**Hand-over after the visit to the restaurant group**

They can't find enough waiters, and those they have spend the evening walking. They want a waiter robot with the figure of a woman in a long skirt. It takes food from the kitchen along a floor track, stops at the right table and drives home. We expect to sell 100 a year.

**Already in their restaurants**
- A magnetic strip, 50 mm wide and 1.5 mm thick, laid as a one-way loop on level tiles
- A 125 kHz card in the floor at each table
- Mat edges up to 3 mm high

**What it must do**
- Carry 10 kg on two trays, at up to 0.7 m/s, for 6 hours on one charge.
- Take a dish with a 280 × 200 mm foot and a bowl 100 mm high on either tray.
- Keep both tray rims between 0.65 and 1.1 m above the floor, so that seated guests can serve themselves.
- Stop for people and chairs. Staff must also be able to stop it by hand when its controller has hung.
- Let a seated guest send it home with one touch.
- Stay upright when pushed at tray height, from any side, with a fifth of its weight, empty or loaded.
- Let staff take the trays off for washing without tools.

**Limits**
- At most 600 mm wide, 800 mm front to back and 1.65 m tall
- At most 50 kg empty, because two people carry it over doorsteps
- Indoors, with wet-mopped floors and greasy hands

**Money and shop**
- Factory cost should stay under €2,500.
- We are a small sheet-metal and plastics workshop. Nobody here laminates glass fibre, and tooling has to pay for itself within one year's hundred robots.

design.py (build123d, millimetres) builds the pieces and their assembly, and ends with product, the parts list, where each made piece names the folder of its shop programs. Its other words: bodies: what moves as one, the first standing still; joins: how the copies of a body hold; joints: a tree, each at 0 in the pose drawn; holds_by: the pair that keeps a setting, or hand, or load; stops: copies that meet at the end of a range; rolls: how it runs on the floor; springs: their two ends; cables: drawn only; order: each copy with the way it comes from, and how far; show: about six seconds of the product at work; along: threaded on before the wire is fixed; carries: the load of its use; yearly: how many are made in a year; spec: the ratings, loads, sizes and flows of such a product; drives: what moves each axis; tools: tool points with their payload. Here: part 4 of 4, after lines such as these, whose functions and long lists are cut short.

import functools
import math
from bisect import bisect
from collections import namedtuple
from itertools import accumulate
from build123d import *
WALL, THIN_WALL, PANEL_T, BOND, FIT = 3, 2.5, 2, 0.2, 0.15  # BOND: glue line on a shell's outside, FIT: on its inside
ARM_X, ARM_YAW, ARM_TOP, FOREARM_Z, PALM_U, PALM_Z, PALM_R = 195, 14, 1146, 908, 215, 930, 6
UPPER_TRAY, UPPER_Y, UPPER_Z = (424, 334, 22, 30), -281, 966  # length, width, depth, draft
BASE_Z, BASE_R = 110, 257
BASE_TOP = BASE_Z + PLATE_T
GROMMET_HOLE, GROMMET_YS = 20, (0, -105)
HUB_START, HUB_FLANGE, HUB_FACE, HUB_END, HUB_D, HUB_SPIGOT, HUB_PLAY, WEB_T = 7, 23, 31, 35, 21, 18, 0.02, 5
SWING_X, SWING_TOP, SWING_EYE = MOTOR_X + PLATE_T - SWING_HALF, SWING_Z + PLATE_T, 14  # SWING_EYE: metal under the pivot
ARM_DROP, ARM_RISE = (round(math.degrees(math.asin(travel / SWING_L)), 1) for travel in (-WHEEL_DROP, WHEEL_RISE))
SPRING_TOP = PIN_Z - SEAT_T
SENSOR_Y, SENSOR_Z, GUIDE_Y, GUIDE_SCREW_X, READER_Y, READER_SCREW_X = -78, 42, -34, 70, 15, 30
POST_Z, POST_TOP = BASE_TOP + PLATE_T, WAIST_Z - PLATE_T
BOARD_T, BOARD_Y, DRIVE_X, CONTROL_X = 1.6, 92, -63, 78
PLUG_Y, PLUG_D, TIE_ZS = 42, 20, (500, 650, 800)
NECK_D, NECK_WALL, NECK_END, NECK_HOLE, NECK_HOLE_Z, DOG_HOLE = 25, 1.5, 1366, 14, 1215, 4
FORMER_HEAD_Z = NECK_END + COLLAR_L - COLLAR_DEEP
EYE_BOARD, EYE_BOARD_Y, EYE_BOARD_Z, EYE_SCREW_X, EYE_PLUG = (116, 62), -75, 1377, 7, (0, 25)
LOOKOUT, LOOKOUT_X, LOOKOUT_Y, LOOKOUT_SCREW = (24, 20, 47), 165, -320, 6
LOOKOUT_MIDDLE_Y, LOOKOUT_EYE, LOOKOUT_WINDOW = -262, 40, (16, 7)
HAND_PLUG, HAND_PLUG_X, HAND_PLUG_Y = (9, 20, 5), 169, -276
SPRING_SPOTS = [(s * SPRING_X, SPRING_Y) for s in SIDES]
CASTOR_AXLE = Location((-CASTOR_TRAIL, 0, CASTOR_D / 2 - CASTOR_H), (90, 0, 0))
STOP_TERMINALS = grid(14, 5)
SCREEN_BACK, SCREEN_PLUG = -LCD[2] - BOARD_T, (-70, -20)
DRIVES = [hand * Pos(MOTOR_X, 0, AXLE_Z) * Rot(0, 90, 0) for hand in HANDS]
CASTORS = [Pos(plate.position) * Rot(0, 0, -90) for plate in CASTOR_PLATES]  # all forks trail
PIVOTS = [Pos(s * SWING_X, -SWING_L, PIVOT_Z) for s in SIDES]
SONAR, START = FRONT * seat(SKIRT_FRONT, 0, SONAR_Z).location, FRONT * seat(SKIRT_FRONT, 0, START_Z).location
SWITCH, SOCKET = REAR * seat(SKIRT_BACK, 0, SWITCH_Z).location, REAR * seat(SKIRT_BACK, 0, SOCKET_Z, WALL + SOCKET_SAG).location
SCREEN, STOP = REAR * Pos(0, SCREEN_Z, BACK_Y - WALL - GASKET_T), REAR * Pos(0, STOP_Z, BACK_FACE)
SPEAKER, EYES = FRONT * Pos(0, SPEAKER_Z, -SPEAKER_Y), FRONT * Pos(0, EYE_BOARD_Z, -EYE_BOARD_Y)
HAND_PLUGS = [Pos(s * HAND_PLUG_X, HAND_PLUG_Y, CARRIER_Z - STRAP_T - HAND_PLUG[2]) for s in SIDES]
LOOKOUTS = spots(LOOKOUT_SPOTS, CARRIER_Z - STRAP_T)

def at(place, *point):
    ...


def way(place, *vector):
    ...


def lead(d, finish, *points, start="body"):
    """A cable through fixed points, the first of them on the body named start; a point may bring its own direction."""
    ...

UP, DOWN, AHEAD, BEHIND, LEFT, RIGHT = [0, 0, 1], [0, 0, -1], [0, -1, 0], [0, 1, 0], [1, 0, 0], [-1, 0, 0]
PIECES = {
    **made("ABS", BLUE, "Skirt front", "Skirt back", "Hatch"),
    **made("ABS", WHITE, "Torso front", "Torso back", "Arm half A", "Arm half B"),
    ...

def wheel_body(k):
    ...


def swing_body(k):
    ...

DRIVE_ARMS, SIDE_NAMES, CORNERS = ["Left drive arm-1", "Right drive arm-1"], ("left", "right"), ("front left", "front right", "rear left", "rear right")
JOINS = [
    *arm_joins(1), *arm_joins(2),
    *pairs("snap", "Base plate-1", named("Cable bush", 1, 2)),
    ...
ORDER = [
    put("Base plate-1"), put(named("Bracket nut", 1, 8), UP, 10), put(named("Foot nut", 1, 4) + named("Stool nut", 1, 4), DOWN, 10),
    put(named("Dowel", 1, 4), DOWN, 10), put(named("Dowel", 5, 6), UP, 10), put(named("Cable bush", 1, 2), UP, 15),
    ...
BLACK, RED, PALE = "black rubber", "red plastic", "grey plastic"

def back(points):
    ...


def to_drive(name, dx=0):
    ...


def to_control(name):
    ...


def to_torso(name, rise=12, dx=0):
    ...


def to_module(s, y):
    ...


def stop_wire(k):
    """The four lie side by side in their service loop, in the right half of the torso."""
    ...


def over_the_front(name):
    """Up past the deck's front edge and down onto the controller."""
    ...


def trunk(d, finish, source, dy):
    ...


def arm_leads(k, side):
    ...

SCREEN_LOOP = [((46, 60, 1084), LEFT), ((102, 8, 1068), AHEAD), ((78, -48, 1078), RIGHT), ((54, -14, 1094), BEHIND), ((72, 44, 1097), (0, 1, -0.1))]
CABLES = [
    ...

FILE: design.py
    *[lead(4, BLACK, ((0, SENSOR_Y + y, SENSOR_Z + 8), UP), ((x, GROMMET_YS[1], BASE_Z - 4), UP), ((x, GROMMET_YS[1], BASE_TOP + 20), UP), *over_the_front(name))
      for name, x, y in (("guide", -3, GUIDE_Y), ("reader", 3, READER_Y))],
    lead(4, BLACK, (at(SONAR, 0, 0, -20.6), way(SONAR, 0, 0, -1)), (20, -180, 190), *over_the_front("sonar")),
    lead(4, BLACK, (at(START, 0, 0, -37), way(START, 0, 0, -1)), ((4, -46, 780), DOWN), (10, 40, 560), (40, 66, 470), *to_control("start")),
    trunk(7, PALE, [((84, 92, 432), (1, 1, -0.7))] + to_control("trunk"), 0), trunk(4, RED, to_drive("stop"), 6), trunk(4, BLACK, [((66, 10, 428), (1, 0, -0.3))] + to_module(1, 24), -6),
    lead(7, PALE, ((0, PLUG_Y, POST_TOP + 47), UP), (8, PLUG_Y + 6, 1007), (13, 63, 1040), (4, 56, 1064), *to_torso("waist")),
    lead(3, BLACK, *back(to_torso("speaker")), (44, 53, 1045), (54, -4, 1000), (46, -42, 974), (at(SPEAKER, 23, 0, -19), RIGHT)),
    *[stop_wire(k) for k in range(len(STOP_TERMINALS))],
    lead(4, PALE, *back(to_torso("screen")), *SCREEN_LOOP, (at(SCREEN, *SCREEN_PLUG, SCREEN_BACK - 7), BEHIND)),
    lead(4, BLACK, *back(to_torso("eyes")), ((0, 56, 1120), UP), (0, 44, 1192), ((0, 15, NECK_HOLE_Z), AHEAD), ((0, 0, NECK_HOLE_Z + 16), UP), ((0, 0, FORMER_HEAD_Z + 30), UP),
         ((0, -42, FORMER_HEAD_Z + 68), AHEAD), (at(EYES, 0, EYE_BOARD[1] / 2 + 4, BOARD_T + 2.5), DOWN), (at(EYES, *EYE_PLUG, BOARD_T + 2.5), DOWN)),
    *arm_leads(0, "left"), *arm_leads(1, "right"),
    lead(2, PALE, (at(HAND_PLUGS[1], 4, -HAND_PLUG[1] / 2, 3.5), AHEAD), ((-154, -296, PALM_Z + 4.5), LEFT), ((-128, -270, PALM_Z + 4), (1, 0.5, 0)),
         ((-80, -244, PALM_Z + 3), (1, 0.4, -0.1)), ((-14, LOOKOUT_MIDDLE_Y + 28, PALM_Z - 15), LEFT), (at(LOOKOUTS[2], 0, LOOKOUT[1] / 2 + 3, -24), AHEAD)),
]


product = {
    "name": "Track-guided waiter robot",
    "yearly": 100,
    "pieces": PIECES,
    "bodies": {
        "body": ["Base plate-1"], "left wheel": wheel_body(1), "right wheel": wheel_body(2),
        **{f"{side} drive arm": swing_body(k) for k, side in enumerate(SIDE_NAMES, 1)},
        **{f"{corner} {name}": [f"Castor {part}-{k}"] for k, corner in enumerate(CORNERS, 1) for name, part in (("fork", "fork"), ("roller", "wheel"))},
        "start button": ["Start button-1"], "stop button": ["Stop button-1"], "rocker": ["Main switch rocker-1"]},
    "joins": JOINS,
    "joints": [
        *[joint for side, pivot, drive in zip(SIDE_NAMES, PIVOTS, DRIVES) for joint in (
            {"name": f"{side} springing", "type": "hinge", "on": "body", "moves": f"{side} drive arm", "at": at(pivot, 0, 0, 0), "axis": LEFT, "range": [ARM_DROP, ARM_RISE]},
            {"name": f"{side} wheel", "type": "hinge", "on": f"{side} drive arm", "moves": f"{side} wheel", "at": at(drive, 0, 0, HUB_FLANGE), "axis": LEFT})],
        *[joint for corner, castor in zip(CORNERS, CASTORS) for joint in (
            {"name": f"{corner} swivel", "type": "hinge", "on": "body", "moves": f"{corner} fork", "at": at(castor, 0, 0, -6), "axis": UP},
            {"name": f"{corner} roller", "type": "hinge", "on": f"{corner} fork", "moves": f"{corner} roller", "at": at(castor * CASTOR_AXLE, 0, 0, 0), "axis": LEFT})],
        {"name": "start", "type": "slide", "on": "body", "moves": "start button", "at": at(START, 0, 0, 2), "axis": way(START, 0, 0, -1), "range": [0, 2.5]},
        {"name": "stop", "type": "slide", "on": "body", "moves": "stop button", "at": at(STOP, 0, 0, 39), "axis": AHEAD, "range": [0, 5],
         "holds_by": ["Stop button body-1", "Stop button-1"]},
        {"name": "main switch", "type": "hinge", "on": "body", "moves": "rocker", "at": at(SWITCH, 0, 0, 1), "axis": way(SWITCH, 1, 0, 0), "range": [0, 20],
         "holds_by": ["Main switch body-1", "Main switch rocker-1"]}],
    "stops": [{"joint": f"{side} springing", "at": end, "between": [arm, f"{name}-{k}"]}
              for k, (side, arm) in enumerate(zip(SIDE_NAMES, DRIVE_ARMS), 1) for end, name in ((ARM_DROP, "Spring pin"), (ARM_RISE, "Bump sleeve"))],
    "springs": [{"copy": f"Drive spring-{k}", "from": [f"{side} drive arm", [*place, SWING_TOP]], "to": ["body", [*place, SPRING_TOP]]}
                for k, (side, place) in enumerate(zip(SIDE_NAMES, SPRING_SPOTS), 1)],
    "rolls": {"along": AHEAD, "wheels": [["left wheel", "Tyre-1"], ["right wheel", "Tyre-2"], *[[f"{corner} roller", f"Castor wheel-{k}"] for k, corner in enumerate(CORNERS, 1)]]},
    "drives": [{"joint": name, "by": [f"Gearmotor-{k}", f"Output shaft-{k}"], "rated": 1.6, "peak": 3.2, "speed": 900} for k, name in enumerate(("left wheel", "right wheel"), 1)],
    "tools": [{"on": "Upper tray-1", "at": [0, UPPER_Y, UPPER_Z - UPPER_TRAY[2] + THIN_WALL], "payload_kg": 10}],
    "carries": [{"on": ["Upper tray-1"], "newtons": 100}, {"on": ["Lower tray-1"], "newtons": 50}],
    "cables": CABLES,
    "order": ORDER,
    "show": [{"move": {"start": 2.5}, "seconds": 0.3}, {"move": {"start": 0}, "seconds": 0.2}, {"light": True, "seconds": 0.3},
             {"move": {"roll": 500}, "seconds": 2.6}, {"light": True, "seconds": 0.8}, {"move": {"roll": 900}, "seconds": 2.3}],
    "spec": {"grams": 40000, "size": [542, 720, 1484], "volts": 24, "watts": 50, "run_hours": 6},
}
